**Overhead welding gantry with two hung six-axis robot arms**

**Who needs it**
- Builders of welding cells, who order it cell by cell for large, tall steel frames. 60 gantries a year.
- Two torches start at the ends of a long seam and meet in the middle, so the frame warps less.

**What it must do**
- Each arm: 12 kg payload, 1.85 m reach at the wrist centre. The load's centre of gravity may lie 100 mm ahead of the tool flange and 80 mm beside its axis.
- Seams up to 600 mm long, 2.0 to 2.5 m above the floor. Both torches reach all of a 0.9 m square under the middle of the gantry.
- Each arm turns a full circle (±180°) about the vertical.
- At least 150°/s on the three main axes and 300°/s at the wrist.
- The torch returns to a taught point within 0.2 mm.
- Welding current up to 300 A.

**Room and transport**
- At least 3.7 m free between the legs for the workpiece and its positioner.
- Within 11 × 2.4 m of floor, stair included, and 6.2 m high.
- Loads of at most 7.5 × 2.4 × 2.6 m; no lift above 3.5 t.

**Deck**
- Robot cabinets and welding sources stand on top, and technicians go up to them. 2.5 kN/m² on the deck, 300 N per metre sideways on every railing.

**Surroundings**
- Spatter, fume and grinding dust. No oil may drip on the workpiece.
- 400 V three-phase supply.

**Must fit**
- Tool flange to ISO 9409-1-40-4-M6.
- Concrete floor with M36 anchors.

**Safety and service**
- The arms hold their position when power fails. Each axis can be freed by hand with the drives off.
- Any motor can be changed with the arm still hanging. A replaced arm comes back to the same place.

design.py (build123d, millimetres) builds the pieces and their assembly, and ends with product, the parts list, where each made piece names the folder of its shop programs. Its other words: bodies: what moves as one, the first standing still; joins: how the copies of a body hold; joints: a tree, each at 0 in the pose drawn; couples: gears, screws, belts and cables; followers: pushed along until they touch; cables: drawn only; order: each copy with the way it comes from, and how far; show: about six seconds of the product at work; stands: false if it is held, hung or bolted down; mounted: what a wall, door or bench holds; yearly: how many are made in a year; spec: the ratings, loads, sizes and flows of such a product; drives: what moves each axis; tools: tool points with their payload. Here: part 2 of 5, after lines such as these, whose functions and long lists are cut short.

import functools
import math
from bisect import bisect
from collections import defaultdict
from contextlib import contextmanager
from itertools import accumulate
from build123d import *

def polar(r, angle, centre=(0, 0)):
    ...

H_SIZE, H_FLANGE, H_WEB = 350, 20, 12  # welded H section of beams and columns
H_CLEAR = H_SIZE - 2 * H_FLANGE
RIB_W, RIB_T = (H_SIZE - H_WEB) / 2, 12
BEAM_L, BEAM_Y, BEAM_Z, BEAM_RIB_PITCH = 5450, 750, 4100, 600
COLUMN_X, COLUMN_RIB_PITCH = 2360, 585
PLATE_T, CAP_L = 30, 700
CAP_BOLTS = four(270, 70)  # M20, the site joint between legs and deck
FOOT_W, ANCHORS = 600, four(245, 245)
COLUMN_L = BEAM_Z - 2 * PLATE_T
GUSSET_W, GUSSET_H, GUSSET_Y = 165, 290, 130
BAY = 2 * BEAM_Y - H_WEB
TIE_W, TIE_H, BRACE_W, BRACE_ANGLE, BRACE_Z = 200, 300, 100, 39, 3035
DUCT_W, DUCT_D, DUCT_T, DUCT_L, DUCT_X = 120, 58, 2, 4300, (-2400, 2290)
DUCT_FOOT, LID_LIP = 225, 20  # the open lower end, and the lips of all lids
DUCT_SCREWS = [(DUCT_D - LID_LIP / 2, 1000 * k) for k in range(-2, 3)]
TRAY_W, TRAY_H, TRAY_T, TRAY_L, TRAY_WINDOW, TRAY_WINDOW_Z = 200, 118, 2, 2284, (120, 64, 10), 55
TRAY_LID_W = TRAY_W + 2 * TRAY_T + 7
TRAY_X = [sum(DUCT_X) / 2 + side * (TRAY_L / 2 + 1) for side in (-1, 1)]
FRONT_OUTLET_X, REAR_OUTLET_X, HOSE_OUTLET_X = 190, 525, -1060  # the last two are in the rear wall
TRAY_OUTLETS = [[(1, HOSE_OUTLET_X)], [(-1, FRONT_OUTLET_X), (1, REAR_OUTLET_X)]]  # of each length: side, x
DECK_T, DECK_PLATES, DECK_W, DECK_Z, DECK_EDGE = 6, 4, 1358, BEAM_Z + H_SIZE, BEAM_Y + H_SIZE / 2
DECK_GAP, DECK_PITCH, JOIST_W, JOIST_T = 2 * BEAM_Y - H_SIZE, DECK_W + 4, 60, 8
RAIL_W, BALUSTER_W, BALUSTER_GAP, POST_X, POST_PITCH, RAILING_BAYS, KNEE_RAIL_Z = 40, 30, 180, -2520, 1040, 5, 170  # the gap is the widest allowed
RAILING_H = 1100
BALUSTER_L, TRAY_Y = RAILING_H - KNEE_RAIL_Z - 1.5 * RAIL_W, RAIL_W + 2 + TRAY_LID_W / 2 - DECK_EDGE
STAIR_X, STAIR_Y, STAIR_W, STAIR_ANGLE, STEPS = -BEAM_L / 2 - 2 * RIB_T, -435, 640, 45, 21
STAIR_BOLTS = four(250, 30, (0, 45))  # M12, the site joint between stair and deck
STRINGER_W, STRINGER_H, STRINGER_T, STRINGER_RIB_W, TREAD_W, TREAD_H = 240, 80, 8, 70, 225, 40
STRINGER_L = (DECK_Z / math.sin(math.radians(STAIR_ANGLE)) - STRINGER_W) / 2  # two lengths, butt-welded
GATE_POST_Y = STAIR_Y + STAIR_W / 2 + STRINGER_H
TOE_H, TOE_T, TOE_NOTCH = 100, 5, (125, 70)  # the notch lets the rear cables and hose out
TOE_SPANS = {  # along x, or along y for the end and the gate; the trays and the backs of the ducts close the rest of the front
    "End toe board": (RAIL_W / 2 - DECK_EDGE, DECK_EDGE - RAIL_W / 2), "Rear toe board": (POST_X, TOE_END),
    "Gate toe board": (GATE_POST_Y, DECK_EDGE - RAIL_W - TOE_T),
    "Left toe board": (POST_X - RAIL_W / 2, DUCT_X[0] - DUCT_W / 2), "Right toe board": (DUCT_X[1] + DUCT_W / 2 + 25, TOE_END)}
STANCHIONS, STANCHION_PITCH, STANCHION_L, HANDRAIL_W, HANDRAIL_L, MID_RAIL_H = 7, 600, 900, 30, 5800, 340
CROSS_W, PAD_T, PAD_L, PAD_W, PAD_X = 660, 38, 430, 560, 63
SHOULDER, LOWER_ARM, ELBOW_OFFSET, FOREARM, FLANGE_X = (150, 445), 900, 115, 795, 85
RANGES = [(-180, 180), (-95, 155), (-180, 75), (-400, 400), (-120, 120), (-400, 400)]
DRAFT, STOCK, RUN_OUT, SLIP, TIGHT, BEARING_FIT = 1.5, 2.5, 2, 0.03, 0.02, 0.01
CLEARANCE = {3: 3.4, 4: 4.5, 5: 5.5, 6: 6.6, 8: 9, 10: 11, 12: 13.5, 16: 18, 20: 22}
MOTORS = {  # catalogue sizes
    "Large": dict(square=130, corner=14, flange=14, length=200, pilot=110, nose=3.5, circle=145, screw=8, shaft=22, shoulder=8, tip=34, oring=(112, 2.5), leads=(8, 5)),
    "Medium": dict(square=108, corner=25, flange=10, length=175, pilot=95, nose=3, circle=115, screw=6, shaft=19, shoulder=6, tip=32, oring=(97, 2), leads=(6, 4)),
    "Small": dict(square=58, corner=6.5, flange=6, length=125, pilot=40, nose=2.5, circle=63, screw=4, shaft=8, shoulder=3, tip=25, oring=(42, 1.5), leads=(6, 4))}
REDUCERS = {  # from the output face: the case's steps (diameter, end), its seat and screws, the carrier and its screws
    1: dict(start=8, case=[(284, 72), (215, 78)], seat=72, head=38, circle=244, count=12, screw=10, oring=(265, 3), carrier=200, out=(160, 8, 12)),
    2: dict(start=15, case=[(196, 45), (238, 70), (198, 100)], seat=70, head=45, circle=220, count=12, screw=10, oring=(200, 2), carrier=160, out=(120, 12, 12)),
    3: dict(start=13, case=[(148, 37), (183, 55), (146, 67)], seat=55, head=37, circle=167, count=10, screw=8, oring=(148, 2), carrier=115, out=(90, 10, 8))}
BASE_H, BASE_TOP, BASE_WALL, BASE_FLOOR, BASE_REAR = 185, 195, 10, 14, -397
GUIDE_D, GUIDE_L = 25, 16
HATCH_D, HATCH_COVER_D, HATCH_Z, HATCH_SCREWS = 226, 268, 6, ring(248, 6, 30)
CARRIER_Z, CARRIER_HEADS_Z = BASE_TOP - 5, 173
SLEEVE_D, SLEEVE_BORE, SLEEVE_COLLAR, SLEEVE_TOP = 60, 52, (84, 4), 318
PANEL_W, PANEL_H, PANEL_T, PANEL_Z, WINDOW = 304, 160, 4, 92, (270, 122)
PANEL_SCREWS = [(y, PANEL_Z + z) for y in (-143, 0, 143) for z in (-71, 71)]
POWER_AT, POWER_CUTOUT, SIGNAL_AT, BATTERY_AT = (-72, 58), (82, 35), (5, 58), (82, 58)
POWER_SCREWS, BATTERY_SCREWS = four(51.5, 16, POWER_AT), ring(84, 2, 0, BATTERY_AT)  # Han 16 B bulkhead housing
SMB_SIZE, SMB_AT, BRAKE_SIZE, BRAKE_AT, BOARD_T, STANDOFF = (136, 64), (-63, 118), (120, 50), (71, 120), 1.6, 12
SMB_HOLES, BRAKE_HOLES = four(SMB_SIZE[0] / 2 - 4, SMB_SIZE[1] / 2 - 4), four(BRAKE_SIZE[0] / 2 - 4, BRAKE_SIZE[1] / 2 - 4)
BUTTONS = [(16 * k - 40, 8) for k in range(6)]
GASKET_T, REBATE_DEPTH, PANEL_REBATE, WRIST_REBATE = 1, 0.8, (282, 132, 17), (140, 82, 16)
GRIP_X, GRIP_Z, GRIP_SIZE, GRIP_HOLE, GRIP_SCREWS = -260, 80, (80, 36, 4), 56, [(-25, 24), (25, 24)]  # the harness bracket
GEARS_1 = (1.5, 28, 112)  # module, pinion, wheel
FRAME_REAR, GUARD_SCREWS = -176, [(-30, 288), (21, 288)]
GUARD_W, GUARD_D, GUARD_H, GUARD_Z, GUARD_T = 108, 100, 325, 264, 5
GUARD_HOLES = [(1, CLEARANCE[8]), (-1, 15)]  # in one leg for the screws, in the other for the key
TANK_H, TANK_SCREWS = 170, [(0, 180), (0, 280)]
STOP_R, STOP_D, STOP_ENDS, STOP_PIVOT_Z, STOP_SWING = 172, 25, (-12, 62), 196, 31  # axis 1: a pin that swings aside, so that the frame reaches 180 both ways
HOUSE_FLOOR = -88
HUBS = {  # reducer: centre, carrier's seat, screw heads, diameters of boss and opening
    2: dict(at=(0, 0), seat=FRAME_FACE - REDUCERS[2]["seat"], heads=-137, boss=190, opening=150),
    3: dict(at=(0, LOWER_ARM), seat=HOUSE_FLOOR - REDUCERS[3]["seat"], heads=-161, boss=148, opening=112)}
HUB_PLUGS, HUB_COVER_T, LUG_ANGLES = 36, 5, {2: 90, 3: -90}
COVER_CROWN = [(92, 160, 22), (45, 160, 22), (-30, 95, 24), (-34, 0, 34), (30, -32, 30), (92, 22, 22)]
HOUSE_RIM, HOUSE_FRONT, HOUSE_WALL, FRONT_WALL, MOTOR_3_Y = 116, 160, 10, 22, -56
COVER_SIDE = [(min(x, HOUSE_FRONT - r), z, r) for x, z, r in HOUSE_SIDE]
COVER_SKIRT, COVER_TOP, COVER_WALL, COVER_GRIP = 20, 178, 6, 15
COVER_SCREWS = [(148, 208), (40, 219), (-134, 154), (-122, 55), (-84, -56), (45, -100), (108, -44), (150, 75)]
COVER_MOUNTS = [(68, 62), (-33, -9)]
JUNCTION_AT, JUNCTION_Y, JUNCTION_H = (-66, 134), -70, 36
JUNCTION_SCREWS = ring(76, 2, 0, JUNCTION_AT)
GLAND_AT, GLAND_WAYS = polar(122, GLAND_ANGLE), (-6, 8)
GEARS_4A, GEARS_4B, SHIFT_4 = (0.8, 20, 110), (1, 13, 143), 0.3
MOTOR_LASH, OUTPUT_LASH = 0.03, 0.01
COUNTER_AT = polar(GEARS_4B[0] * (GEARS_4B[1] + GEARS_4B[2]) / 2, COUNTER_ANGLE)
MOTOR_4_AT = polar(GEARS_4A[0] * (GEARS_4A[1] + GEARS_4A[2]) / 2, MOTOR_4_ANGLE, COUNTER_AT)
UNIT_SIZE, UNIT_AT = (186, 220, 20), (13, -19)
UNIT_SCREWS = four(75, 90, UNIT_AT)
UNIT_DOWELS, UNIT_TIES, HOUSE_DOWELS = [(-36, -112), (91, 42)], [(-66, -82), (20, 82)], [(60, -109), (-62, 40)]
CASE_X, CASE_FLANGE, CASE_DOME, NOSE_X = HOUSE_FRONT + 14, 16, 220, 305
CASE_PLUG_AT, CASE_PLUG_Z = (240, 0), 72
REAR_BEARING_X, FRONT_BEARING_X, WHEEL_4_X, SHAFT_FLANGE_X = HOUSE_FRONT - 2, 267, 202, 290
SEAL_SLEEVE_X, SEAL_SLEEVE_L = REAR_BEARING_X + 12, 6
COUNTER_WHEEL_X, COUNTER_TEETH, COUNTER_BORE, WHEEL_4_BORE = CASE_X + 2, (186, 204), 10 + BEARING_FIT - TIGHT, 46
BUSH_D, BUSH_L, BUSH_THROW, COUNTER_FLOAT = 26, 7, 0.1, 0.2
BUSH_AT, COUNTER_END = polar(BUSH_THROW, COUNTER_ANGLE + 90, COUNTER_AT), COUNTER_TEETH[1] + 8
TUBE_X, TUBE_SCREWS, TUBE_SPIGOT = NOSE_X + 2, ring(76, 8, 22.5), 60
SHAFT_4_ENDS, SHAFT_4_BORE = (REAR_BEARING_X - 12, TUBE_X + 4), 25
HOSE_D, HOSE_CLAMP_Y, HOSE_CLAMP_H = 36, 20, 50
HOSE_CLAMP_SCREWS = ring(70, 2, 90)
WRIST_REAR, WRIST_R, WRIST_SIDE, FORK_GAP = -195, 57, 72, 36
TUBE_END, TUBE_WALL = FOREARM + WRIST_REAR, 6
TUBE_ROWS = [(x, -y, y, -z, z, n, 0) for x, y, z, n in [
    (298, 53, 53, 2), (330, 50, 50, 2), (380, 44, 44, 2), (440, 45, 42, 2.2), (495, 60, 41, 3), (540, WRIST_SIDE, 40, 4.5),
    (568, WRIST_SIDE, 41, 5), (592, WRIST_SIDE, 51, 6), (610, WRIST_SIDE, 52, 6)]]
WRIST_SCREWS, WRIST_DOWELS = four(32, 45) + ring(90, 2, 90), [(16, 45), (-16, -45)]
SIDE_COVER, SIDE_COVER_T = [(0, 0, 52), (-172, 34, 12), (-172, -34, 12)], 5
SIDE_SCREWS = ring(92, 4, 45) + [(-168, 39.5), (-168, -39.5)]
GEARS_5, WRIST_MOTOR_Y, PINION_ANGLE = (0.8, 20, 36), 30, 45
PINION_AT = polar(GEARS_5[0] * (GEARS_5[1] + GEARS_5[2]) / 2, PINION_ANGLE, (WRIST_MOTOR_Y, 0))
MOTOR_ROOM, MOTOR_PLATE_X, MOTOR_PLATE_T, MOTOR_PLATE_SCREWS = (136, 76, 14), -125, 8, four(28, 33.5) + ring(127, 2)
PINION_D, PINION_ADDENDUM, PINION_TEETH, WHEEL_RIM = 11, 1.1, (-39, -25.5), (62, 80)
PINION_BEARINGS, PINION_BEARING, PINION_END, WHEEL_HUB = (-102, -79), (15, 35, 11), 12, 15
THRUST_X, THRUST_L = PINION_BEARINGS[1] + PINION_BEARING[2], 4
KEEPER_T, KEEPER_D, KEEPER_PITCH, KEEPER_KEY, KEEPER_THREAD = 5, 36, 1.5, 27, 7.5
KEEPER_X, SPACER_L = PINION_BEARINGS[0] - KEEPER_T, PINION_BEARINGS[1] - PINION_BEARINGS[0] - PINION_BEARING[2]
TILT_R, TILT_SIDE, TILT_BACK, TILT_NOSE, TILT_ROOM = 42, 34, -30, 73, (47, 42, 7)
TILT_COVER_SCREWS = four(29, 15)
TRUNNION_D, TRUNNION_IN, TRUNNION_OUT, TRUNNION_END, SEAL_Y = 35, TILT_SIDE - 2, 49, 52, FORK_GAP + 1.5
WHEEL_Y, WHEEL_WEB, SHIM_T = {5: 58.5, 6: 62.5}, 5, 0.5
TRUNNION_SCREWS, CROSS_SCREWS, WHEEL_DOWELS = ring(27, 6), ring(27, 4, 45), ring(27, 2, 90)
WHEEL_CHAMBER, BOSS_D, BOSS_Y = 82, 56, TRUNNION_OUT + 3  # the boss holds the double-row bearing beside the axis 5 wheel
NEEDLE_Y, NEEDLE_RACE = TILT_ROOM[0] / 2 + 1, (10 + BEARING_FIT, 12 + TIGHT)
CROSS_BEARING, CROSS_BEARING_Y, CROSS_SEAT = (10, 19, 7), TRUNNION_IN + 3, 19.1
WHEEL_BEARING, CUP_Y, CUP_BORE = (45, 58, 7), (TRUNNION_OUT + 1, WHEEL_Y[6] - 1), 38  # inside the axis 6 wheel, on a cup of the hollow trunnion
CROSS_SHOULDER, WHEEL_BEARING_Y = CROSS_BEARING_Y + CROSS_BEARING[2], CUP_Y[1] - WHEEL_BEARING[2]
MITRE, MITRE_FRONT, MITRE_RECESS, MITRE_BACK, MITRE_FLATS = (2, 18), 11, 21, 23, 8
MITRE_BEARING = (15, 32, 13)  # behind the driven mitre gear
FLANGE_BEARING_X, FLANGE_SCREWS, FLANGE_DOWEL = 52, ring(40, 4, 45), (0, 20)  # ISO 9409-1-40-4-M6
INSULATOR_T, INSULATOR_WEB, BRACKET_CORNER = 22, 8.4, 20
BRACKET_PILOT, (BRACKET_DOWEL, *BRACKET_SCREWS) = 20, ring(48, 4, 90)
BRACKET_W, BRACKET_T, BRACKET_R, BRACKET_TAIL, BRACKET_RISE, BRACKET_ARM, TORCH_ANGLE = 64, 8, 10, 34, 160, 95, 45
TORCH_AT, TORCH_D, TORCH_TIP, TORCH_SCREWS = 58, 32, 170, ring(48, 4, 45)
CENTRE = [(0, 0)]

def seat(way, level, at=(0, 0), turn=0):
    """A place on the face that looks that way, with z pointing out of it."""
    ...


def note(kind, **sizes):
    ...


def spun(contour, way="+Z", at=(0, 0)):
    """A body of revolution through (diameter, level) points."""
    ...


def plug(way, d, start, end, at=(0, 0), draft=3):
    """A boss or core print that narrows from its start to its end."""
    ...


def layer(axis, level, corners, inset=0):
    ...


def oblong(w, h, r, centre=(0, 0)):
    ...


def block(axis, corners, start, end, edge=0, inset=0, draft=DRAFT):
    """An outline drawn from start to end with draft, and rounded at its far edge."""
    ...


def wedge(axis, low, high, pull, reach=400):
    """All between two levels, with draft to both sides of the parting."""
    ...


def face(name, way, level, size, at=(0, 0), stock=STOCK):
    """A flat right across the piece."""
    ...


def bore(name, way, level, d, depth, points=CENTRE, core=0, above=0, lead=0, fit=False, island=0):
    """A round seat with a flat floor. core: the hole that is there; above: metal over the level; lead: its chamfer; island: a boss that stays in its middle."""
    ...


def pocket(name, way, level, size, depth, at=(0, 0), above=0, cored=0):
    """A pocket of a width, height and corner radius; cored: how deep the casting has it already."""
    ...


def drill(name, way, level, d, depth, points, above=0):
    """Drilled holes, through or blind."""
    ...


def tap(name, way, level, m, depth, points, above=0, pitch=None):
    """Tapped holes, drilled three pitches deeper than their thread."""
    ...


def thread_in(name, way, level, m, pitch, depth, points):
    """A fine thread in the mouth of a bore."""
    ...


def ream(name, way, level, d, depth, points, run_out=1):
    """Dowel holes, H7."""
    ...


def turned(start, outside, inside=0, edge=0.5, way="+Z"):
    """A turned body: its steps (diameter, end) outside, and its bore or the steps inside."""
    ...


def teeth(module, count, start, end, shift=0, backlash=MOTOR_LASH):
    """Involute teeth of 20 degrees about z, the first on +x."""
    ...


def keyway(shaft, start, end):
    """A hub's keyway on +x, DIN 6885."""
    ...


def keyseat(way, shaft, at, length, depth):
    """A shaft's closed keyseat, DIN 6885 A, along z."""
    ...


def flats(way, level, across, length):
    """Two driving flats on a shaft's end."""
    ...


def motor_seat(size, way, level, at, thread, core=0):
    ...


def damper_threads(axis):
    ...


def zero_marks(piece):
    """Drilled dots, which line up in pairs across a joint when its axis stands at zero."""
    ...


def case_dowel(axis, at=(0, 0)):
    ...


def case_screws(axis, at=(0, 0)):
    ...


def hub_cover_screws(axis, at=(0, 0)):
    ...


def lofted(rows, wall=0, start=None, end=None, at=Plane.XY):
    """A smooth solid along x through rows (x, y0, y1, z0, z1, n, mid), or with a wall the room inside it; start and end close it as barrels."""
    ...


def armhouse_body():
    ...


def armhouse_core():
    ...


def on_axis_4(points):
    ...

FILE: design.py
def make_armhouse():
    with BuildPart() as house:
        add(armhouse_body())
        add(armhouse_core(), mode=Mode.SUBTRACT)
        face("rim", "+Y", HOUSE_RIM, (324, 350), (8, 59))
        bore("motor face", "+Y", MOTOR_3_Y, 134, 0, above=STOCK)
        motor_seat("Medium", "+Y", MOTOR_3_Y, (0, 0), 12)
        bore("junction seats", "+Y", JUNCTION_Y, 20, 0, JUNCTION_SCREWS, above=STOCK)
        tap("junction screws", "+Y", JUNCTION_Y, 5, 10, JUNCTION_SCREWS)
        tap("cover screws", "+Y", HOUSE_RIM, 6, 12, COVER_SCREWS)
        bore("elbow face", "-Y", HOUSE_FLOOR, 192, 0, above=STOCK)
        bore("grommet seat", "-Y", HOUSE_FLOOR, 45, 0, [GLAND_AT], above=STOCK)
        bore("reducer pilot", "-Y", HOUSE_FLOOR, REDUCERS[3]["case"][-1][0], 13, lead=0.5, fit=True)
        bore("input hole", "-Y", HOUSE_FLOOR + 13, 40, 17)
        bore("grommet hole", "-Y", HOUSE_FLOOR, 36, 13, [GLAND_AT], lead=0.5)
        tap("reducer screws", "-Y", HOUSE_FLOOR, 8, 20, case_screws(3))
        ream("reducer dowel", "-Y", HOUSE_FLOOR, 6, 8, [case_dowel(3)])
        damper_threads(3)
        zero_marks("Armhouse")
        face("front face", "+X", HOUSE_FRONT, (214, 256), (14, 102), stock=6)
        pocket("motor window", "+X", HOUSE_FRONT, (138, 102, 11), FRONT_WALL + 4, (29, ELBOW_OFFSET - 12))
        tap("tube unit screws", "+X", HOUSE_FRONT, 10, 30, on_axis_4(UNIT_SCREWS))
        ream("tube unit dowels", "+X", HOUSE_FRONT, 6, 8, on_axis_4(HOUSE_DOWELS))
    return house.part


def cover_dome(wall):
    """The cover's skirt and facets, or with a wall the room under them."""
    layers = [layer("Y", HOUSE_RIM - STOCK - wall, COVER_SIDE, wall), layer("Y", HOUSE_RIM + COVER_SKIRT - wall / 2, COVER_SIDE, wall + 1.5),
              layer("Y", COVER_TOP - wall, COVER_CROWN, wall / 2)]
    dome = Solid.make_loft([f.outer_wire() for f in layers], ruled=True)
    return dome.fillet(14 - wall, [e for e in dome.edges() if e.bounding_box().size.Y < 0.01 and e.center().Y > HOUSE_RIM])


@functools.cache
def armhouse_cover_body():
    return cover_dome(0)


@functools.cache
def armhouse_cover_core():
    with BuildPart(mode=Mode.PRIVATE) as core:
        add(cover_dome(COVER_WALL))
        add([plug("+Y", 42, COVER_TOP, HOUSE_RIM - 20, at, draft=3) for at in COVER_SCREWS], mode=Mode.SUBTRACT)
        add([plug("+Y", 16, COVER_TOP, COVER_TOP - 16, at, draft=5) for at in COVER_MOUNTS], mode=Mode.SUBTRACT)
        add(block("Y", COVER_SIDE, HOUSE_RIM - STOCK, HOUSE_RIM - 40, inset=COVER_WALL - 2, draft=3))
    return core.part


def make_armhouse_cover():
    with BuildPart() as cover:
        add(armhouse_cover_body())
        add(armhouse_cover_core(), mode=Mode.SUBTRACT)
        face("sealing face", "-Y", HOUSE_RIM, (324, 350), (8, 59))
        bore("screw notches", "+Y", HOUSE_RIM + COVER_GRIP, 24, 0, COVER_SCREWS, above=33)
        drill("screw holes", "+Y", HOUSE_RIM + COVER_GRIP, CLEARANCE[6], COVER_GRIP + 1, COVER_SCREWS)
        tap("holes for the user's equipment", "+Y", COVER_TOP, 6, 8, COVER_MOUNTS)
    return cover.part


@functools.cache
def gear_case_body():
    with BuildPart(mode=Mode.PRIVATE) as body:
        add(block("X", [(0, 0, 76.5), (*COUNTER_AT, 53), (*MOTOR_4_AT, 24)], CASE_X + 5, CASE_DOME, edge=14, draft=3))
        add(spun([(0, CASE_X - STOCK), (167, CASE_X - STOCK), (162, 208), (146, 226), (132, NOSE_X - 14), (122, NOSE_X + STOCK), (0, NOSE_X + STOCK)], "+X"))
        add(block("X", oblong(*UNIT_SIZE, UNIT_AT), CASE_X - STOCK, CASE_X + CASE_FLANGE + 1.5, edge=3, draft=2))
        fillet(body.edges(Select.NEW).filter_by_position(Axis.X, CASE_X + CASE_FLANGE - 1, NOSE_X), 3)
    return body.part


@functools.cache
def gear_case_core():
    return spun([(0, CASE_X - 45), (141, CASE_X - 45), (145.5, CASE_X - STOCK), (143, 202), (126, 212), (112, 256), (66, 256), (66, FRONT_BEARING_X + 16),
                 (86, FRONT_BEARING_X + 16), (80, NOSE_X + 35), (0, NOSE_X + 35)], "+X")


def make_gear_case():
    with BuildPart() as case:
        add(gear_case_body())
        add(gear_case_core(), mode=Mode.SUBTRACT)
        face("joint face", "-X", CASE_X, (UNIT_SIZE[0] + 10, UNIT_SIZE[1] + 4), UNIT_AT)
        bore("wheel chamber", "-X", CASE_X, 149, 30, core=140)
        bore("counter wheel chamber", "-X", CASE_X, 93, 13.5, [COUNTER_AT])
        bore("pinion chamber", "-X", CASE_X, 22, 13.5, [MOTOR_4_AT])
        bore("room for the countershaft", "-X", CASE_X + 13.5, BUSH_D + 2, COUNTER_END - BUSH_L - CASE_X - 13.5, [BUSH_AT])
        bore("bush seat", "-X", COUNTER_END - BUSH_L, BUSH_D, BUSH_L, [BUSH_AT], lead=0.4, fit=True)
        bore("relief", "-X", COUNTER_END, 17, 1, [BUSH_AT])
        ream("dowel holes", "-X", CASE_X, 6, 9, UNIT_DOWELS)
        tap("plate screws", "-X", CASE_X, 6, 20, UNIT_TIES)
        drill("tube unit screws", "-X", CASE_X, CLEARANCE[10], CASE_FLANGE + 2, UNIT_SCREWS)
        face("nose", "+X", NOSE_X, (130, 130))
        bore("seal seat", "+X", NOSE_X, 110, 12, core=80, lead=0.8, fit=True)
        bore("room for the screw heads", "+X", NOSE_X - 12, 96, NOSE_X - FRONT_BEARING_X - 25)
        bore("bearing seat", "+X", FRONT_BEARING_X + 13, 80 - BEARING_FIT, 13, lead=0.5, fit=True)
        bore("shaft hole", "+X", FRONT_BEARING_X, 72, 12)
        bore("screw seats", "+X", CASE_X + CASE_FLANGE, 19, 0, UNIT_SCREWS, above=3)
        tap("oil hole", "+Z", CASE_PLUG_Z, 10, 16, [CASE_PLUG_AT], pitch=1)
        zero_marks("Gear case")
    return case.part


@functools.cache
def forearm_tube_body():
    return lofted(TUBE_ROWS) & wedge("X", TUBE_X - 3.5, TUBE_END + 3.5, "Z")


@functools.cache
def forearm_tube_core():
    with BuildPart(mode=Mode.PRIVATE) as core:
        mouth = TUBE_ROWS[5]
        add(lofted([*TUBE_ROWS[1:6], (TUBE_END, *mouth[1:]), (TUBE_END + 50, *mouth[1:])], TUBE_WALL))
        add(plug("+X", 48, TUBE_X - 50, TUBE_X + 40, draft=0))
        add(wedge("X", TUBE_X - 45, TUBE_END + 45, "Z"), mode=Mode.INTERSECT)
    return core.part


def make_forearm_tube():
    with BuildPart() as tube:
        add(forearm_tube_body())
        add(forearm_tube_core(), mode=Mode.SUBTRACT)
        face("wrist face", "+X", TUBE_END, (2 * WRIST_SIDE + 6, 110), stock=3.5)
        drill("wrist screws", "+X", TUBE_END, CLEARANCE[5], 9, WRIST_SCREWS)
        ream("dowel holes", "+X", TUBE_END, 4, 5.5, WRIST_DOWELS)
        face("root face", "-X", TUBE_X, (112, 112), stock=3.5)
        bore("spigot seat", "-X", TUBE_X, TUBE_SPIGOT, 4.5, core=44, lead=0.5, fit=True)
        tap("shaft screws", "-X", TUBE_X, 6, 15, TUBE_SCREWS)
        for y, z in WRIST_SCREWS:
            pocket("screw scallop", "+Z" if z > 0 else "-Z", math.copysign(abs(z) - 5.5, z), (40, 18, 4.5), 0, (TUBE_END - 28, y), above=12)
        zero_marks("Forearm tube")
    return tube.part


@functools.cache
def wrist_housing_body():
    with BuildPart(mode=Mode.PRIVATE) as body:
        for side in (1, -1):
            add(block("Y", [(0, 0, WRIST_R), (WRIST_REAR - 20, 37, 15), (WRIST_REAR - 20, -37, 15)], 0, side * (WRIST_SIDE + STOCK), edge=10, draft=1.2))
        add(wedge("X", WRIST_REAR - 4, 100, "Y"), mode=Mode.INTERSECT)
    return body.part


@functools.cache
def wrist_housing_core():
    with BuildPart(mode=Mode.PRIVATE) as core:
        for side in (1, -1):
            add(block("Y", oblong(130, 170, 10, (20, 0)), 0, side * FORK_GAP))
            for up in (1, -1):
                add(block("Y", [(0, 0, 37.5), (*polar(75, up * RANGES[4][1]), 37.5)], 0, side * FORK_GAP))
            add(block("Y", oblong(130, MOTOR_ROOM[1] - 5, 16, (MOTOR_PLATE_X - STOCK - 65, 0)), 0, side * (MOTOR_ROOM[0] / 2 - STOCK), edge=12))
            add(block("Y", oblong(74, 46, 10, (MOTOR_PLATE_X + 11, 0)), 0, side * 18, edge=6))
    return core.part


def both_sides(at):
    return [at, (-at[0], -at[1])]


def make_wrist_housing():
    with BuildPart() as wrist:
        add(wrist_housing_body())
        add(wrist_housing_core(), mode=Mode.SUBTRACT)
        for way, side, floor in (("+Y", 1, BOSS_Y), ("-Y", -1, TRUNNION_OUT)):
            face("cover face", way, side * WRIST_SIDE, (262, 118), (-71, 0))
            bore("wheel chamber", way, side * WRIST_SIDE, WHEEL_CHAMBER, WRIST_SIDE - floor)
            bore("bearing seat", way, side * floor, 47 + BEARING_FIT, floor - TRUNNION_OUT + 7, lead=0.4, fit=True)
            bore("seal seat", way, side * (TRUNNION_OUT - 7), 42, TRUNNION_OUT - 7 - SEAL_Y, lead=0.4, fit=True)
            bore("trunnion hole", way, side * SEAL_Y, TRUNNION_D + 2, 3)
            tap("cover screws", way, side * WRIST_SIDE, 4, 7.5, SIDE_SCREWS)
        bore("room for the wheel rim", "+Y", BOSS_Y, WHEEL_CHAMBER, BOSS_Y - TRUNNION_OUT, island=BOSS_D)
        face("tube face", "-X", WRIST_REAR, (2 * WRIST_SIDE + 10, 110), stock=4)
        pocket("motor room", "-X", WRIST_REAR, MOTOR_ROOM, MOTOR_PLATE_X - WRIST_REAR, cored=50)
        pocket("gasket rebate", "-X", WRIST_REAR, WRIST_REBATE, REBATE_DEPTH)
        bore("spur chambers", "-X", MOTOR_PLATE_X, KEEPER_D + 0.5, KEEPER_X - MOTOR_PLATE_X, both_sides(PINION_AT))  # they leave the motor plate a land of 3.9
        bore("pinion chambers", "-X", MOTOR_PLATE_X, 26, KEEPER_X - MOTOR_PLATE_X, both_sides((WRIST_MOTOR_Y - 2, 0)))
        bore("pinion shaft seats", "-X", KEEPER_X, PINION_BEARING[1] + BEARING_FIT, THRUST_X + THRUST_L - KEEPER_X, both_sides(PINION_AT), lead=0.6, fit=True)
        bore("pinion holes", "-X", THRUST_X + THRUST_L, 14.5, PINION_TEETH[1] + 1 - THRUST_X - THRUST_L, both_sides(PINION_AT))
        thread_in("bearing keepers", "-X", KEEPER_X, KEEPER_D, KEEPER_PITCH, KEEPER_THREAD, both_sides(PINION_AT))
        tap("motor plate screws", "-X", MOTOR_PLATE_X, 4, 10, MOTOR_PLATE_SCREWS)
        tap("tube screws", "-X", WRIST_REAR, 5, 14, WRIST_SCREWS)
        ream("dowel holes", "-X", WRIST_REAR, 4, 7, WRIST_DOWELS)
        zero_marks("Wrist housing")
    return wrist.part


@functools.cache
def wrist_cover_body():
    with BuildPart(mode=Mode.PRIVATE) as body:
        add(block("Z", [(-10, 0, 18), (-140, 0, 8)], 2, SIDE_COVER_T + 6, edge=4, draft=15))
        add(spun([(0, 2), (62, 2), (52, 12), (46, 13), (0, 13)]))
        add(block("Z", SIDE_COVER, -2, SIDE_COVER_T + 1, edge=2.5, draft=4))
        fillet(body.edges(Select.NEW), 2.5)
    return body.part


def make_wrist_cover():
    with BuildPart() as cover:
        add(wrist_cover_body())
        face("sealing face", "-Z", 0, (242, 110), (-66, 0), stock=2)
        bore("room for the wheel screws", "-Z", 0, 40, 3)
        drill("screw holes", "-Z", 0, CLEARANCE[4], SIDE_COVER_T + 2, SIDE_SCREWS)
        tap("oil hole", "-Z", 3, 10, 12, CENTRE, pitch=1)
        bore("screw seats", "+Z", SIDE_COVER_T - 1, 14, 0, SIDE_SCREWS, above=2.5)
    return cover.part


@functools.cache
def tilt_housing_body():
    with BuildPart(mode=Mode.PRIVATE) as body:
        wide = TILT_SIDE + 2
        add(spun([(0, -wide), (2 * TILT_R - 8, -wide), (2 * TILT_R - 2, 4 - wide), (2 * TILT_R, 0), (2 * TILT_R - 2, wide - 4), (2 * TILT_R - 8, wide), (0, wide)], "+Y"))
        add(Rot(30, 0, 0) * spun([(0, 0), (62, 0), (66, TILT_NOSE + 1.5), (0, TILT_NOSE + 3)], "+X"))
        add(wedge("X", TILT_BACK - 3, 100, "Y"), mode=Mode.INTERSECT)
    return body.part


@functools.cache
def tilt_housing_core():
    with BuildPart(mode=Mode.PRIVATE) as core:
        for side in (1, -1):
            add(block("Y", oblong(100, TILT_ROOM[1] - 4, 8, (MITRE_BACK - 52, 0)), 0, side * (TILT_ROOM[0] / 2 - 2), edge=6))
        add(spun([(0, 0), (22, 0), (22, 50), (42, 58), (42, TILT_NOSE + 30), (0, TILT_NOSE + 31)], "+X"))
    return core.part


def make_tilt_housing():
    with BuildPart() as tilt:
        add(tilt_housing_body())
        add(tilt_housing_core(), mode=Mode.SUBTRACT)
        for way, side, floor, screws in (("+Y", 1, TRUNNION_IN - SHIM_T, TRUNNION_SCREWS), ("-Y", -1, TRUNNION_IN, CROSS_SCREWS)):
            face("side", way, side * TILT_SIDE, (88, 88), stock=2)
            bore("trunnion seat", way, side * TILT_SIDE, TRUNNION_D, TILT_SIDE - floor, lead=0.4, fit=True)
            bore("shaft hole", way, side * floor, 13.5, 12)
            tap("trunnion screws", way, side * floor, 4, 12, screws)
        bore("needle bearing seat", "-Y", -TRUNNION_IN, 16 - BEARING_FIT, TRUNNION_IN - NEEDLE_Y, lead=0.4, fit=True)
        ream("dowel holes", "+Y", TRUNNION_IN - SHIM_T, 4, 11, WHEEL_DOWELS)
        face("back", "-X", TILT_BACK, (72, 64), stock=3)
        pocket("mitre chamber", "-X", TILT_BACK, TILT_ROOM, MITRE_BACK - TILT_BACK, cored=42)
        bore("rear bearing seat", "-X", MITRE_BACK, MITRE_BEARING[1] + BEARING_FIT, MITRE_BEARING[2], core=20, lead=0.4, fit=True)
        tap("cover screws", "-X", TILT_BACK, 4, 7, TILT_COVER_SCREWS)
        face("nose", "+X", TILT_NOSE, (70, 70), stock=3)
        bore("seal seat", "+X", TILT_NOSE, 58, 4, core=40, lead=0.5, fit=True)
        bore("flange room", "+X", TILT_NOSE - 4, 53, TILT_NOSE - FLANGE_BEARING_X - 16, core=40)
        bore("front bearing seat", "+X", FLANGE_BEARING_X + 12, 47 + BEARING_FIT, 12, core=20, lead=0.4, fit=True)
        bore("shaft hole", "+X", FLANGE_BEARING_X, 36, 2, core=20)
        zero_marks("Tilt housing")
    return tilt.part


# ================================================================ turned pieces
def make_guide_sleeve():
    with BuildPart() as sleeve:
        turned(-GUIDE_L / 2, [(GUIDE_D - SLIP, GUIDE_L / 2)], 18, edge=0.8)
    return sleeve.part


def make_cable_sleeve():
    """The lip seal of axis 1 runs on it, so it is case-hardened and plunge-ground."""
    with BuildPart() as sleeve:
        turned(-SLEEVE_COLLAR[1], [(SLEEVE_COLLAR[0] - SLIP, 0), (SLEEVE_D, SLEEVE_TOP - CARRIER_Z)], SLEEVE_BORE, edge=0.8)
    return sleeve.part


def make_sleeve_liner():
    """Keeps the twisting cables off the steel. On a hung arm it rests on its head."""
    with BuildPart() as liner:
        turned(-2, [(SLEEVE_BORE + 3, 0), (SLEEVE_BORE + 0.1, 20), (SLEEVE_BORE - 0.4, SLEEVE_TOP - CARRIER_Z + SLEEVE_COLLAR[1] + 3)], SLEEVE_BORE - 5, edge=0.8)
    return liner.part


def make_axis_1_pinion():
    motor, (module, count, _), length = MOTORS["Large"], GEARS_1, 32
    with BuildPart() as pinion:
        turned(0, [(module * (count + 2), length)], [(motor["shaft"] + SLIP, motor["tip"] - motor["shoulder"] + 0.5), (29, length)])
        teeth(module, count, 0, length, backlash=0.08)
        keyway(motor["shaft"], 0, length)
    return pinion.part


def make_stop_pin():
    with BuildPart() as pin:
        turned(STOP_ENDS[0], [(STOP_D, STOP_ENDS[1])], edge=1)
        drill("pivot hole", "+X", STOP_D / 2, 10.2, STOP_D + 0.5, CENTRE)
    return pin.part


def hub_cover(axis):
    hub = HUBS[axis]
    with BuildPart() as cover:
        turned(-3, [(hub["opening"] - 0.4, 0), (hub["boss"] - 2, HUB_COVER_T)], edge=1)
        drill("screw holes", "+Z", HUB_COVER_T, CLEARANCE[5], HUB_COVER_T + 0.5, hub_cover_screws(axis))
    return cover.part


def make_shoulder_cover():
    return hub_cover(2)


def make_elbow_cover():
    return hub_cover(3)


def make_axis_4_shaft():
    start, end = SHAFT_4_ENDS
    with BuildPart() as shaft:
        turned(start, [(40, REAR_BEARING_X + 3), (45 + BEARING_FIT, SEAL_SLEEVE_X + SEAL_SLEEVE_L + 0.5), (WHEEL_4_BORE + 2 * TIGHT, WHEEL_4_X), (54, FRONT_BEARING_X - 1),
                       (55 + BEARING_FIT, FRONT_BEARING_X + 13), (62, SHAFT_FLANGE_X), (90, TUBE_X), (TUBE_SPIGOT - SLIP, end)], SHAFT_4_BORE, edge=0.8)
        note("thread", m=40, pitch=1.5, start=start, end=REAR_BEARING_X + 0.7)  # for lock nut KM8
        drill("tube screws", "+Z", TUBE_X, CLEARANCE[6], TUBE_X - SHAFT_FLANGE_X + 0.5, TUBE_SCREWS)
        keyseat("+X", WHEEL_4_BORE, WHEEL_4_X - 14, 20, 4)
    return shaft.part


def make_axis_4_wheel():
    module, _, count = GEARS_4B
    start, rim = SEAL_SLEEVE_X + SEAL_SLEEVE_L, COUNTER_TEETH[0] + 2
    with BuildPart() as wheel:
        turned(start, [(60, rim), (module * (count + 2 - 2 * SHIFT_4), WHEEL_4_X)], WHEEL_4_BORE)
        teeth(module, count, rim, WHEEL_4_X, -SHIFT_4, OUTPUT_LASH)
        keyway(WHEEL_4_BORE, start, WHEEL_4_X)
    return wheel.part


def make_countershaft():
    (module, count, _), (first, last) = GEARS_4B, COUNTER_TEETH
    with BuildPart() as shaft:
        turned(CASE_X - 6, [(10 + BEARING_FIT, first), (module * (count + 2 + 2 * SHIFT_4), last), (10 - TIGHT, last + 7)], edge=0.3)
        teeth(module, count, first, last, SHIFT_4, OUTPUT_LASH)
        keyseat("+X", 10, (COUNTER_WHEEL_X + first) / 2, 8, 1.8)
    return shaft.part


def make_counter_wheel():
    module, _, count = GEARS_4A
    with BuildPart() as wheel:
        turned(COUNTER_WHEEL_X, [(module * (count + 2), COUNTER_TEETH[0])], COUNTER_BORE, edge=0.3)
        teeth(module, count, COUNTER_WHEEL_X, COUNTER_TEETH[0])
        keyway(10, COUNTER_WHEEL_X, COUNTER_TEETH[0])
    return wheel.part


def make_eccentric_bush():
    """Carries a bearing of the countershaft. Both bushes are turned alike until the output mesh has 0.02 of backlash, and then bonded."""
    with BuildPart() as bush:
        turned(0, [(BUSH_D - TIGHT, BUSH_L)], 20, edge=0.3)
        bore("bearing seat", "+Z", BUSH_L, 22 + BEARING_FIT, BUSH_L + 0.2, [(-BUSH_THROW, 0)], core=20, lead=0.3, fit=True)
        pocket("notch for the key", "+Z", BUSH_L, (10, 6, 1.6), 1, (BUSH_D / 2 - 1, 0))
    return bush.part


def make_cable_bush():
    """Keeps the wrist's leads off the steel, in each mouth of the axis 4 shaft."""
    with BuildPart() as bush:
        turned(-15, [(SHAFT_4_BORE + 0.1, 0), (30, 2)], 21, edge=0.8)
    return bush.part


def make_motor_pinion():
    motor, (module, count, _) = MOTORS["Small"], GEARS_5
    length = motor["tip"] - motor["shoulder"]
    with BuildPart() as pinion:
        turned(0, [(module * (count + 2), length)], motor["shaft"] + SLIP, edge=0.3)
        teeth(module, count, 0, length)
        keyway(motor["shaft"], 0, length)
    return pinion.part


def make_wrist_wheel():
    """Slides on over its key, and is clamped by the shaft's end screw."""
    module, _, count = GEARS_5
    with BuildPart() as wheel:
        turned(-WHEEL_HUB, [(module * (count + 2), -KEEPER_T - 1), (20, 0)], PINION_END + SLIP, edge=0.3)
        teeth(module, count, -WHEEL_HUB, -KEEPER_T - 1)
        keyway(PINION_END, -WHEEL_HUB, 0)
    return wheel.part


def make_bearing_keeper():
    """A ring nut with a fine thread and a hexagon socket. It follows the thrust ring, and clamps the outer rings of the pinion's bearings."""
    with BuildPart() as keeper:
        turned(0, [(KEEPER_D, KEEPER_T)], KEEPER_KEY - 0.2)
        note("thread", m=KEEPER_D, pitch=KEEPER_PITCH, start=0, end=KEEPER_T)
        socket(KEEPER_KEY, KEEPER_T, KEEPER_T)
    return keeper.part


def sleeve(inside, outside, length, edge=0.3):
    with BuildPart() as tube:
        turned(0, [(outside, length)], inside, edge)
    return tube.part


def make_inner_spacer():
    """Lapped with the outer spacer, to preload the pinion's bearings back to back."""
    return sleeve(PINION_BEARING[0] + 0.2, 20, SPACER_L)


def make_outer_spacer():
    return sleeve(28, PINION_BEARING[1] - 0.2, SPACER_L)


def make_thrust_ring():
    """Faced to the mounting distance that is marked on its hypoid pinion, within 0.3 of this length."""
    return sleeve(28, PINION_BEARING[1] - 0.2, THRUST_L)


def make_trunnion_spacer():
    """Keeps the cross shaft's thrust bearing against its shoulder in the hollow trunnion; the tilt housing backs it."""
    return sleeve(16.6, CROSS_SEAT + 2 * TIGHT, CROSS_BEARING_Y - TRUNNION_IN - SLIP, 0.2)


def make_needle_race():
    """Pilots the driving mitre gear until the cross shaft is in. Lapped to length, to set the mitre gears' backlash to 0.02,
    and ground to 0.01 of play in its needle bearing."""
    return sleeve(*NEEDLE_RACE, CROSS_BEARING_Y - MITRE_RECESS, 0.2)


def make_seal_sleeve():
    """The rear lip seal of axis 4 runs on it. Lapped at assembly, to set the bearings' preload."""
    return sleeve(45.15, 50, SEAL_SLEEVE_L)


def make_driven_trunnion():
    end = WHEEL_Y[5] - SHIM_T
    with BuildPart() as trunnion:
        turned(TRUNNION_IN, [(TRUNNION_D - SLIP, TILT_SIDE + 2), (TRUNNION_D + BEARING_FIT, BOSS_Y), (38.5, end), (16 - SLIP, end + 4.5)], 8, edge=0.4)
        drill("screw holes", "+Z", end, CLEARANCE[4], end - TRUNNION_IN + 0.5, TRUNNION_SCREWS)
        ream("dowel holes", "+Z", end, 4, end - TRUNNION_IN + 0.5, WHEEL_DOWELS)
    return trunnion.part


def make_hollow_trunnion():
    """Its cup carries the axis 6 wheel. The bearing in its bore has radial room, and takes only the gears' thrust."""
    with BuildPart() as trunnion:
        turned(TRUNNION_IN, [(TRUNNION_D - SLIP, TILT_SIDE + 2), (TRUNNION_D + BEARING_FIT, TRUNNION_OUT), (38.5, CUP_Y[0]), (WHEEL_BEARING[0] - BEARING_FIT, CUP_Y[1])],
               [(CROSS_SEAT, CROSS_SHOULDER), (16, TRUNNION_END), (CUP_BORE, CUP_Y[1])], edge=0.3)
        drill("screw holes", "+Z", TRUNNION_END, CLEARANCE[4], TRUNNION_END - TRUNNION_IN + 0.5, CROSS_SCREWS)
    return trunnion.part


def make_cross_shaft():
    """It is pushed through its bearings by hand (h5), and the mitre screw clamps their inner rings. Its thin end is induction hardened and ground."""
    end = WHEEL_Y[6] - SHIM_T
    with BuildPart() as shaft:
        turned(MITRE_FRONT + 0.5, [(10 - SLIP, MITRE_BACK + 1), (10, CROSS_SHOULDER), (12.6, end - 5.5), (36, end), (16 - SLIP, end + 4.5)], edge=0.4)
        flats("-Z", MITRE_FRONT + 0.5, MITRE_FLATS - SLIP, MITRE_RECESS - MITRE_FRONT)
        tap("mitre screw", "-Z", MITRE_FRONT + 0.5, 4, 11, CENTRE)
        tap("wheel screws", "+Z", end, 4, 7, TRUNNION_SCREWS)
        ream("dowel holes", "+Z", end, 4, 6, WHEEL_DOWELS)
    return shaft.part

def make_tool_flange():
    """Its end that carries the mitre gear is induction hardened and ground."""
    with BuildPart() as flange:
        turned(MITRE_FRONT + 0.5, [(10 - SLIP, MITRE_BACK + 1), (MITRE_BEARING[0] + BEARING_FIT, MITRE_BACK + MITRE_BEARING[2] + SHIM_T), (19, FLANGE_BEARING_X - 1),
                                   (25 + BEARING_FIT, FLANGE_BEARING_X + 12), (31, FLANGE_BEARING_X + 14), (50, FLANGE_X)])
        bore("centring recess", "+Z", FLANGE_X, 25, 6, lead=0.5, fit=True)  # ISO 9409-1-40-4-M6
        tap("tool screws", "+Z", FLANGE_X, 6, 12, FLANGE_SCREWS)
        ream("dowel hole", "+Z", FLANGE_X, 6, 8, [FLANGE_DOWEL])
        flats("-Z", MITRE_FRONT + 0.5, MITRE_FLATS - SLIP, MITRE_RECESS - MITRE_FRONT)
        tap("mitre screw", "-Z", MITRE_FRONT + 0.5, 4, 11, CENTRE)
        zero_marks("Tool flange")
    return flange.part


def make_insulator():
    with BuildPart() as disc:
        turned(-5, [(25 - SLIP, 0), (BRACKET_W, INSULATOR_T), (BRACKET_PILOT - SLIP, INSULATOR_T + 6)], edge=0.8)
        drill("flange screws", "+Z", INSULATOR_T, CLEARANCE[6], INSULATOR_T + 0.5, FLANGE_SCREWS)
        bore("counterbores", "+Z", INSULATOR_T, 13, INSULATOR_T - INSULATOR_WEB, FLANGE_SCREWS)
        tap("inserts", "+Z", INSULATOR_T, 8, 13.5, BRACKET_SCREWS, pitch=1)
        ream("bracket dowel", "+Z", INSULATOR_T, 6, 7, [BRACKET_DOWEL])
        ream("dowel hole", "-Z", 0, 6, 6.5, [FLANGE_DOWEL])
    return disc.part


# ================================================================ milled plates
def slab(way, start, end, size, at=(0, 0)):
    note("slab", name="outline", way=way, level=end, size=size, depth=end - start, points=[at], above=0)
    with BuildSketch(seat(way, start, at), mode=Mode.PRIVATE) as plan:
        RectangleRounded(*size)
    extrude(plan.sketch, end - start)


def make_bearing_plate():
    top = UNIT_AT[1] + UNIT_SIZE[1] / 2
    with BuildPart() as plate:
        slab("+X", HOUSE_FRONT, CASE_X, UNIT_SIZE, UNIT_AT)
        bore("bearing seat", "-X", HOUSE_FRONT, 68 - BEARING_FIT, REAR_BEARING_X + 12 - HOUSE_FRONT, lead=0.5, fit=True)
        motor_seat("Small", "-X", HOUSE_FRONT, MOTOR_4_AT, 8)
        bore("pinion hole", "-X", HOUSE_FRONT + 3, 20, 11.5, [MOTOR_4_AT])
        drill("tube unit screws", "-X", HOUSE_FRONT, CLEARANCE[10], 14.5, UNIT_SCREWS)
        drill("case screws", "-X", HOUSE_FRONT, CLEARANCE[6], 14.5, UNIT_TIES)
        bore("counterbores", "-X", HOUSE_FRONT, 11, 7, UNIT_TIES)
        ream("armhouse dowels", "-X", HOUSE_FRONT, 6, 8, HOUSE_DOWELS)
        bore("seal seat", "+X", CASE_X, 58, 4.5, lead=0.4, fit=True)
        bore("bush seat", "+X", CASE_X, BUSH_D, 6 + COUNTER_FLOAT, [BUSH_AT], lead=0.4, fit=True)
        bore("relief", "+X", CASE_X - 6 - COUNTER_FLOAT, 17, 1, [BUSH_AT])
        ream("dowel holes", "+X", CASE_X, 6, 8, UNIT_DOWELS)
        tap("hose clamp screws", "+Z", top, 6, 13, [((HOUSE_FRONT + CASE_X) / 2, HOSE_CLAMP_Y + y) for _, y in HOSE_CLAMP_SCREWS])
    return plate.part


def make_motor_plate():
    rear = MOTOR_PLATE_X - MOTOR_PLATE_T
    with BuildPart() as plate:
        slab("+X", rear, MOTOR_PLATE_X, (MOTOR_ROOM[0] - 0.1, MOTOR_ROOM[1] - 0.1, MOTOR_ROOM[2]))
        for at in both_sides((WRIST_MOTOR_Y, 0)):
            motor_seat("Small", "-X", rear, at, MOTOR_PLATE_T + 1.5)
            bore("pinion hole", "-X", rear + 3, 20, MOTOR_PLATE_T - 2.5, [at])
        drill("plate screws", "-X", rear, CLEARANCE[4], MOTOR_PLATE_T + 0.5, MOTOR_PLATE_SCREWS)
    return plate.part


# ================================================================ sheet
def holes(d, points):
    with Locations(*points):
        Circle(d / 2, mode=Mode.SUBTRACT)


def moved(points, by):
    return [(u + by[0], v + by[1]) for u, v in points]


def make_hatch_cover():
    with BuildPart() as cover:
        with BuildSketch():
            Circle(HATCH_COVER_D / 2)
            holes(CLEARANCE[5], HATCH_SCREWS)
        extrude(amount=2)
    return cover.part


def make_tilt_cover():
    with BuildPart() as cover:
        with BuildSketch():
            RectangleRounded(2 * TILT_SIDE, 52, 5)
            holes(CLEARANCE[4], TILT_COVER_SCREWS)
        extrude(amount=2)
    return cover.part


def make_flange_shim():
    """Ground to thickness at assembly: under the driven trunnion it sets the bearings of axis 5, and under a hypoid wheel its backlash."""
    with BuildPart() as shim:
        with BuildSketch():
            Circle(TRUNNION_D / 2 - 0.2)
            holes(16.3, CENTRE)
            holes(CLEARANCE[4], TRUNNION_SCREWS + WHEEL_DOWELS)
        extrude(amount=SHIM_T)
    return shim.part


def make_connector_plate():
    with BuildPart() as plate:
        with BuildSketch():
            with Locations((0, PANEL_Z)):
                RectangleRounded(PANEL_W, PANEL_H, 8)
            with Locations(POWER_AT):
                RectangleRounded(*POWER_CUTOUT, 3, mode=Mode.SUBTRACT)
            holes(20.5, [SIGNAL_AT])  # M20 panel socket
            holes(CLEARANCE[6], PANEL_SCREWS)
            holes(7, moved(BUTTONS, BRAKE_AT))
        extrude(amount=PANEL_T)
        tap("socket and battery screws", "+Z", PANEL_T, 4, PANEL_T + 2, POWER_SCREWS + BATTERY_SCREWS)
        tap("standoffs", "+Z", PANEL_T, 3, PANEL_T + 2, moved(SMB_HOLES, SMB_AT) + moved(BRAKE_HOLES, BRAKE_AT))
    return plate.part


def make_connector_gasket():
    with BuildPart() as gasket:
        with BuildSketch():
            with Locations((0, PANEL_Z)):
                RectangleRounded(*PANEL_REBATE)
                RectangleRounded(*WINDOW, 11, mode=Mode.SUBTRACT)
        extrude(amount=GASKET_T)
    return gasket.part


def make_wrist_gasket():
    # The wall is too thin for an O-ring's groove, so the ring is flat
    with BuildPart() as gasket:
        with BuildSketch():
            RectangleRounded(*WRIST_REBATE)
            RectangleRounded(MOTOR_ROOM[0] - 4, *MOTOR_ROOM[1:], mode=Mode.SUBTRACT)
        extrude(amount=GASKET_T)
    return gasket.part


def folded(width, height, t, length):
    """A folded channel: its web lies on z = 0, x runs across it and y along it."""
    with BuildSketch(Plane.XZ, mode=Mode.PRIVATE) as shape:
        with Locations((0, height)):
            RectangleRounded(width, 2 * height, 2 * t + 1)
            RectangleRounded(width - 2 * t, 2 * (height - t), t + 1, mode=Mode.SUBTRACT)
            Rectangle(2 * width, 2 * height, align=(Align.CENTER, Align.MIN), mode=Mode.SUBTRACT)
    extrude(shape.sketch, -length)


def make_harness_bracket():
    """An angle: its upright lies on z = 0, with the grommet's hole at the origin."""
    (width, foot, t), under = GRIP_SIZE, GRIP_Z - BASE_FLOOR
    with BuildPart() as bracket:
        with BuildSketch(Plane.YZ):
            with Locations((0, under)):
                RectangleRounded(2 * under, 2 * under, 2 * t)
                RectangleRounded(2 * (under - t), 2 * (under - t), t, mode=Mode.SUBTRACT)
            with Locations((-under, 0)):
                Rectangle(under + width / 2, foot, align=(Align.MIN, Align.MIN), mode=Mode.INTERSECT)
        extrude(amount=width / 2, both=True)
        Hole(GRIP_HOLE / 2)
        tap("foot screws", "-Y", -under, 6, t + 2, GRIP_SCREWS)
    return bracket.part


def make_tank_guard():
    with BuildPart() as guard:
        folded(GUARD_W, GUARD_D, GUARD_T, GUARD_H)
        with Locations(*TANK_SCREWS):
            Hole(CLEARANCE[6] / 2)
        for side, d in GUARD_HOLES:
            with Locations(*(seat("+X", side * GUARD_W / 2, (z - GUARD_Z, GUARD_D / 2 - y)) for y, z in GUARD_SCREWS)):
                Cylinder(d / 2, 4 * GUARD_T, mode=Mode.SUBTRACT)
    return guard.part


def bracket_bend():
    """The centre of the torch bracket's bend, and the place on its outer face where the arm starts."""
    centre = Pos(0, BRACKET_RISE, BRACKET_T + BRACKET_R)
    return centre, centre * Rot(TORCH_ANGLE, 0, 0) * Pos(0, 0, -BRACKET_T - BRACKET_R)


def make_torch_bracket():
    centre, arm = bracket_bend()
    with BuildPart() as bracket:
        with BuildSketch() as foot:
            with Locations((0, -BRACKET_TAIL)):
                Rectangle(BRACKET_W, BRACKET_TAIL + BRACKET_RISE, align=(Align.CENTER, Align.MIN))
            fillet(foot.vertices().group_by(Axis.Y)[0], BRACKET_CORNER)
            holes(CLEARANCE[6], BRACKET_SCREWS)
        extrude(amount=BRACKET_T)
        revolve(bracket.faces().sort_by(Axis.Y)[-1], Axis(centre.position, (1, 0, 0)), TORCH_ANGLE)
        with BuildSketch(arm) as top:
            Rectangle(BRACKET_W, BRACKET_ARM, align=(Align.CENTER, Align.MIN))
            fillet(top.vertices().group_by(Axis.Y)[-1], BRACKET_CORNER)
            holes(TORCH_D + 0.2, [(0, TORCH_AT)])
            holes(CLEARANCE[6], moved(TORCH_SCREWS, (0, TORCH_AT)))
        extrude(amount=BRACKET_T)
        ream("pilot hole", "+Z", BRACKET_T, BRACKET_PILOT, BRACKET_T + 1, CENTRE)
        ream("dowel hole", "+Z", BRACKET_T, 6, BRACKET_T + 1, [BRACKET_DOWEL])
    return bracket.part


def board(size, screws):
    with BuildPart() as card:
        with BuildSketch():
            Rectangle(*size)
            holes(3.2, screws)
        extrude(amount=BOARD_T)
    return card.part


def make_measurement_board():
    return board(SMB_SIZE, SMB_HOLES)


def make_brake_release_board():
    return board(BRAKE_SIZE, BRAKE_HOLES)


# ================================================================ portal
def flat(w, h, t, d=0, points=()):
    with BuildPart() as plate:
        with BuildSketch():
            Rectangle(w, h)
            if points:
                holes(d, points)
        extrude(amount=t)
    return plate.part


def sawn(length, mitres, **section):
    """Cuts stock that lies along z to a length, about its middle."""
    note("saw", section=section, length=length, mitres=mitres)
    for end, mitre, keep in zip((-1, 1), mitres, (Keep.TOP, Keep.BOTTOM)):
        split(bisect_by=Plane(Pos(0, 0, end * length / 2) * Rot(0, -mitre, 0)), keep=keep)


def hollow_section(w, h, wall, length, mitre=0):
    """Box tube; both ends are mitred the same way."""
    with BuildPart() as tube:
        with BuildSketch():
            RectangleRounded(w, h, 2 * wall)
            RectangleRounded(w - 2 * wall, h - 2 * wall, wall, mode=Mode.SUBTRACT)
        extrude(amount=length / 2 + w, both=True)
        sawn(length, (mitre, mitre), type="box", w=w, h=h, wall=wall, r=2 * wall)
    return tube.part


def make_column_flange():
    return flat(COLUMN_L, H_SIZE, H_FLANGE)


def make_column_web():
    return flat(COLUMN_L, H_CLEAR, H_WEB)


def make_beam_flange():
    return flat(BEAM_L, H_SIZE, H_FLANGE)


def make_lower_beam_flange():
    with BuildPart() as flange:
        Box(BEAM_L, H_SIZE, H_FLANGE, align=ON_BASE)
        drill("cap bolts", "+Z", H_FLANGE, CLEARANCE[20], H_FLANGE + 1, [at for x in (-COLUMN_X, COLUMN_X) for at in moved(CAP_BOLTS, (x, 0))])
    return flange.part


def make_beam_web():
    return flat(BEAM_L, H_CLEAR, H_WEB)


def make_rib():
    with BuildPart() as rib:
        with BuildSketch() as plan:
            Rectangle(RIB_W, H_CLEAR, align=(Align.MIN, Align.CENTER))
            chamfer(plan.vertices().group_by(Axis.X)[0], 20)  # clears the long welds
        extrude(amount=RIB_T)
    return rib.part


def make_foot_plate():
    return flat(FOOT_W, FOOT_W, PLATE_T, 48, ANCHORS)


def make_cap_plate():
    with BuildPart() as cap:
        Box(CAP_L, H_SIZE, PLATE_T, align=ON_BASE)
        drill("cap bolts", "+Z", PLATE_T, CLEARANCE[20], PLATE_T + 1, CAP_BOLTS)
    return cap.part


def make_gusset():
    with BuildPart() as gusset:
        with BuildSketch():
            Polygon((0, 0), (GUSSET_W, 0), (GUSSET_W, 20), (20, GUSSET_H), (0, GUSSET_H), align=None)
        extrude(amount=RIB_T)
    return gusset.part


def make_tie():
    return hollow_section(TIE_H, TIE_W, 8, BAY)


def make_brace():
    return hollow_section(BRACE_W, BRACE_W, 5, round(BAY / math.cos(math.radians(BRACE_ANGLE)), 1), BRACE_ANGLE)


def make_cross_plate():
    return flat(CROSS_W, 2 * BEAM_Y + H_SIZE - 40, PLATE_T)


def make_deck_plate():
    return flat(DECK_W, DECK_GAP - 2, DECK_T)


def make_joist():
    with BuildPart() as angle:
        with BuildSketch():
            Rectangle(JOIST_W, JOIST_T, align=Align.MIN)
            Rectangle(JOIST_T, JOIST_W, align=Align.MIN)
        extrude(amount=DECK_GAP, both=True)
        sawn(DECK_GAP, (0, 0), type="angle", w=JOIST_W, h=JOIST_W, wall=JOIST_T)
    return angle.part


def make_end_plate():
    return flat(2 * DECK_EDGE, H_SIZE, RIB_T)


def make_landing_plate():
    with BuildPart() as plate:
        Box(2 * DECK_EDGE, H_SIZE, RIB_T, align=ON_BASE)
        tap("stair bolts", "+Z", RIB_T, 12, RIB_T + 4, moved(STAIR_BOLTS, (STAIR_Y, 0)))
    return plate.part


def make_stair_plate():
    with BuildPart() as plate:
        Box(STAIR_W + 2 * STRINGER_H + 20, H_SIZE, RIB_T, align=ON_BASE)
        drill("stair bolts", "+Z", RIB_T, CLEARANCE[12], RIB_T + 1, STAIR_BOLTS)
    return plate.part


def make_railing_post():
    return hollow_section(RAIL_W, RAIL_W, 3, RAILING_H)


def make_side_rail():
    return hollow_section(RAIL_W, RAIL_W, 2, POST_PITCH - RAIL_W)


def make_end_rail():
    return hollow_section(RAIL_W, RAIL_W, 2, 2 * (DECK_EDGE - RAIL_W))


def make_short_rail():
    return hollow_section(RAIL_W, RAIL_W, 2, DECK_EDGE - GATE_POST_Y - 1.5 * RAIL_W)


def make_baluster():
    return hollow_section(BALUSTER_W, BALUSTER_W, 2, BALUSTER_L)


def toe_board(name):
    start, end = TOE_SPANS[name]
    return flat(end - start, TOE_H, TOE_T)


def make_end_toe_board():
    return toe_board("End toe board")


def make_rear_toe_board():
    start, end = TOE_SPANS["Rear toe board"]
    with BuildPart() as toe:
        with BuildSketch():
            Rectangle(end - start, TOE_H)
            with Locations((REAR_OUTLET_X - (start + end) / 2, -TOE_H / 2)):
                Rectangle(TOE_NOTCH[0], 2 * TOE_NOTCH[1], mode=Mode.SUBTRACT)
        extrude(amount=TOE_T)
    return toe.part


def make_gate_toe_board():
    return toe_board("Gate toe board")


def make_left_toe_board():
    return toe_board("Left toe board")


def make_right_toe_board():
    return toe_board("Right toe board")


def channel(w, h, wall, length, mitres=(0, 0)):
    """A rolled channel along z, with its back on y = 0."""
    with BuildSketch(mode=Mode.PRIVATE) as shape:
        Rectangle(w, h, align=(Align.CENTER, Align.MIN))
        with Locations((0, wall)):
            Rectangle(w - 2 * wall, h, align=(Align.CENTER, Align.MIN), mode=Mode.SUBTRACT)
    extrude(shape.sketch, length / 2 + w, both=True)
    sawn(length, mitres, type="channel", w=w, h=h, wall=wall)


def stringer(mitres):
    """Mitred at the end that meets the floor or the deck."""
    with BuildPart() as length:
        channel(STRINGER_W, STRINGER_H, STRINGER_T, STRINGER_L, mitres)
    return length.part


def make_left_stringer():
    return stringer((STAIR_ANGLE, 0))


def make_right_stringer():
    return stringer((0, -STAIR_ANGLE))


def make_stringer_rib():
    return flat(STRINGER_W - 2 * STRINGER_T, STRINGER_RIB_W, STRINGER_T)


def make_tread():
    return hollow_section(TREAD_W, TREAD_H, 3, STAIR_W)


def make_stanchion():
    return hollow_section(HANDRAIL_W, HANDRAIL_W, 2, STANCHION_L, STAIR_ANGLE)


def make_handrail():
    return hollow_section(HANDRAIL_W, HANDRAIL_W, 2, HANDRAIL_L)


def make_cable_duct():
    with BuildPart() as duct:
        channel(DUCT_W - 2 * DUCT_T, DUCT_D, 3, DUCT_L)
        for way, side in (("+X", 1), ("-X", -1)):
            tap("lid screws", way, side * (DUCT_W / 2 - DUCT_T), 5, 5, DUCT_SCREWS)
    return duct.part


def make_duct_lid():
    with BuildPart() as lid:
        channel(DUCT_W, LID_LIP + DUCT_T, DUCT_T, DUCT_L)
        for way, side in (("+X", 1), ("-X", -1)):
            drill("lid screws", way, side * DUCT_W / 2, CLEARANCE[5], DUCT_T + 0.5, [(DUCT_D + DUCT_T - y, z) for y, z in DUCT_SCREWS])
    return lid.part


def tray(k):
    with BuildPart() as length:
        folded(TRAY_W, TRAY_H, TRAY_T, TRAY_L)
        for side, x in TRAY_OUTLETS[k]:
            with BuildSketch(seat("+X", -side * TRAY_W / 2, (x - TRAY_X[k] + TRAY_L / 2, TRAY_WINDOW_Z))):
                RectangleRounded(*TRAY_WINDOW)
            extrude(amount=2 * TRAY_T, both=True, mode=Mode.SUBTRACT)
    return length.part


def make_left_tray():
    return tray(0)


def make_right_tray():
    return tray(1)


def make_tray_lid():
    with BuildPart() as lid:
        folded(TRAY_LID_W, LID_LIP, TRAY_T, TRAY_L)
    return lid.part
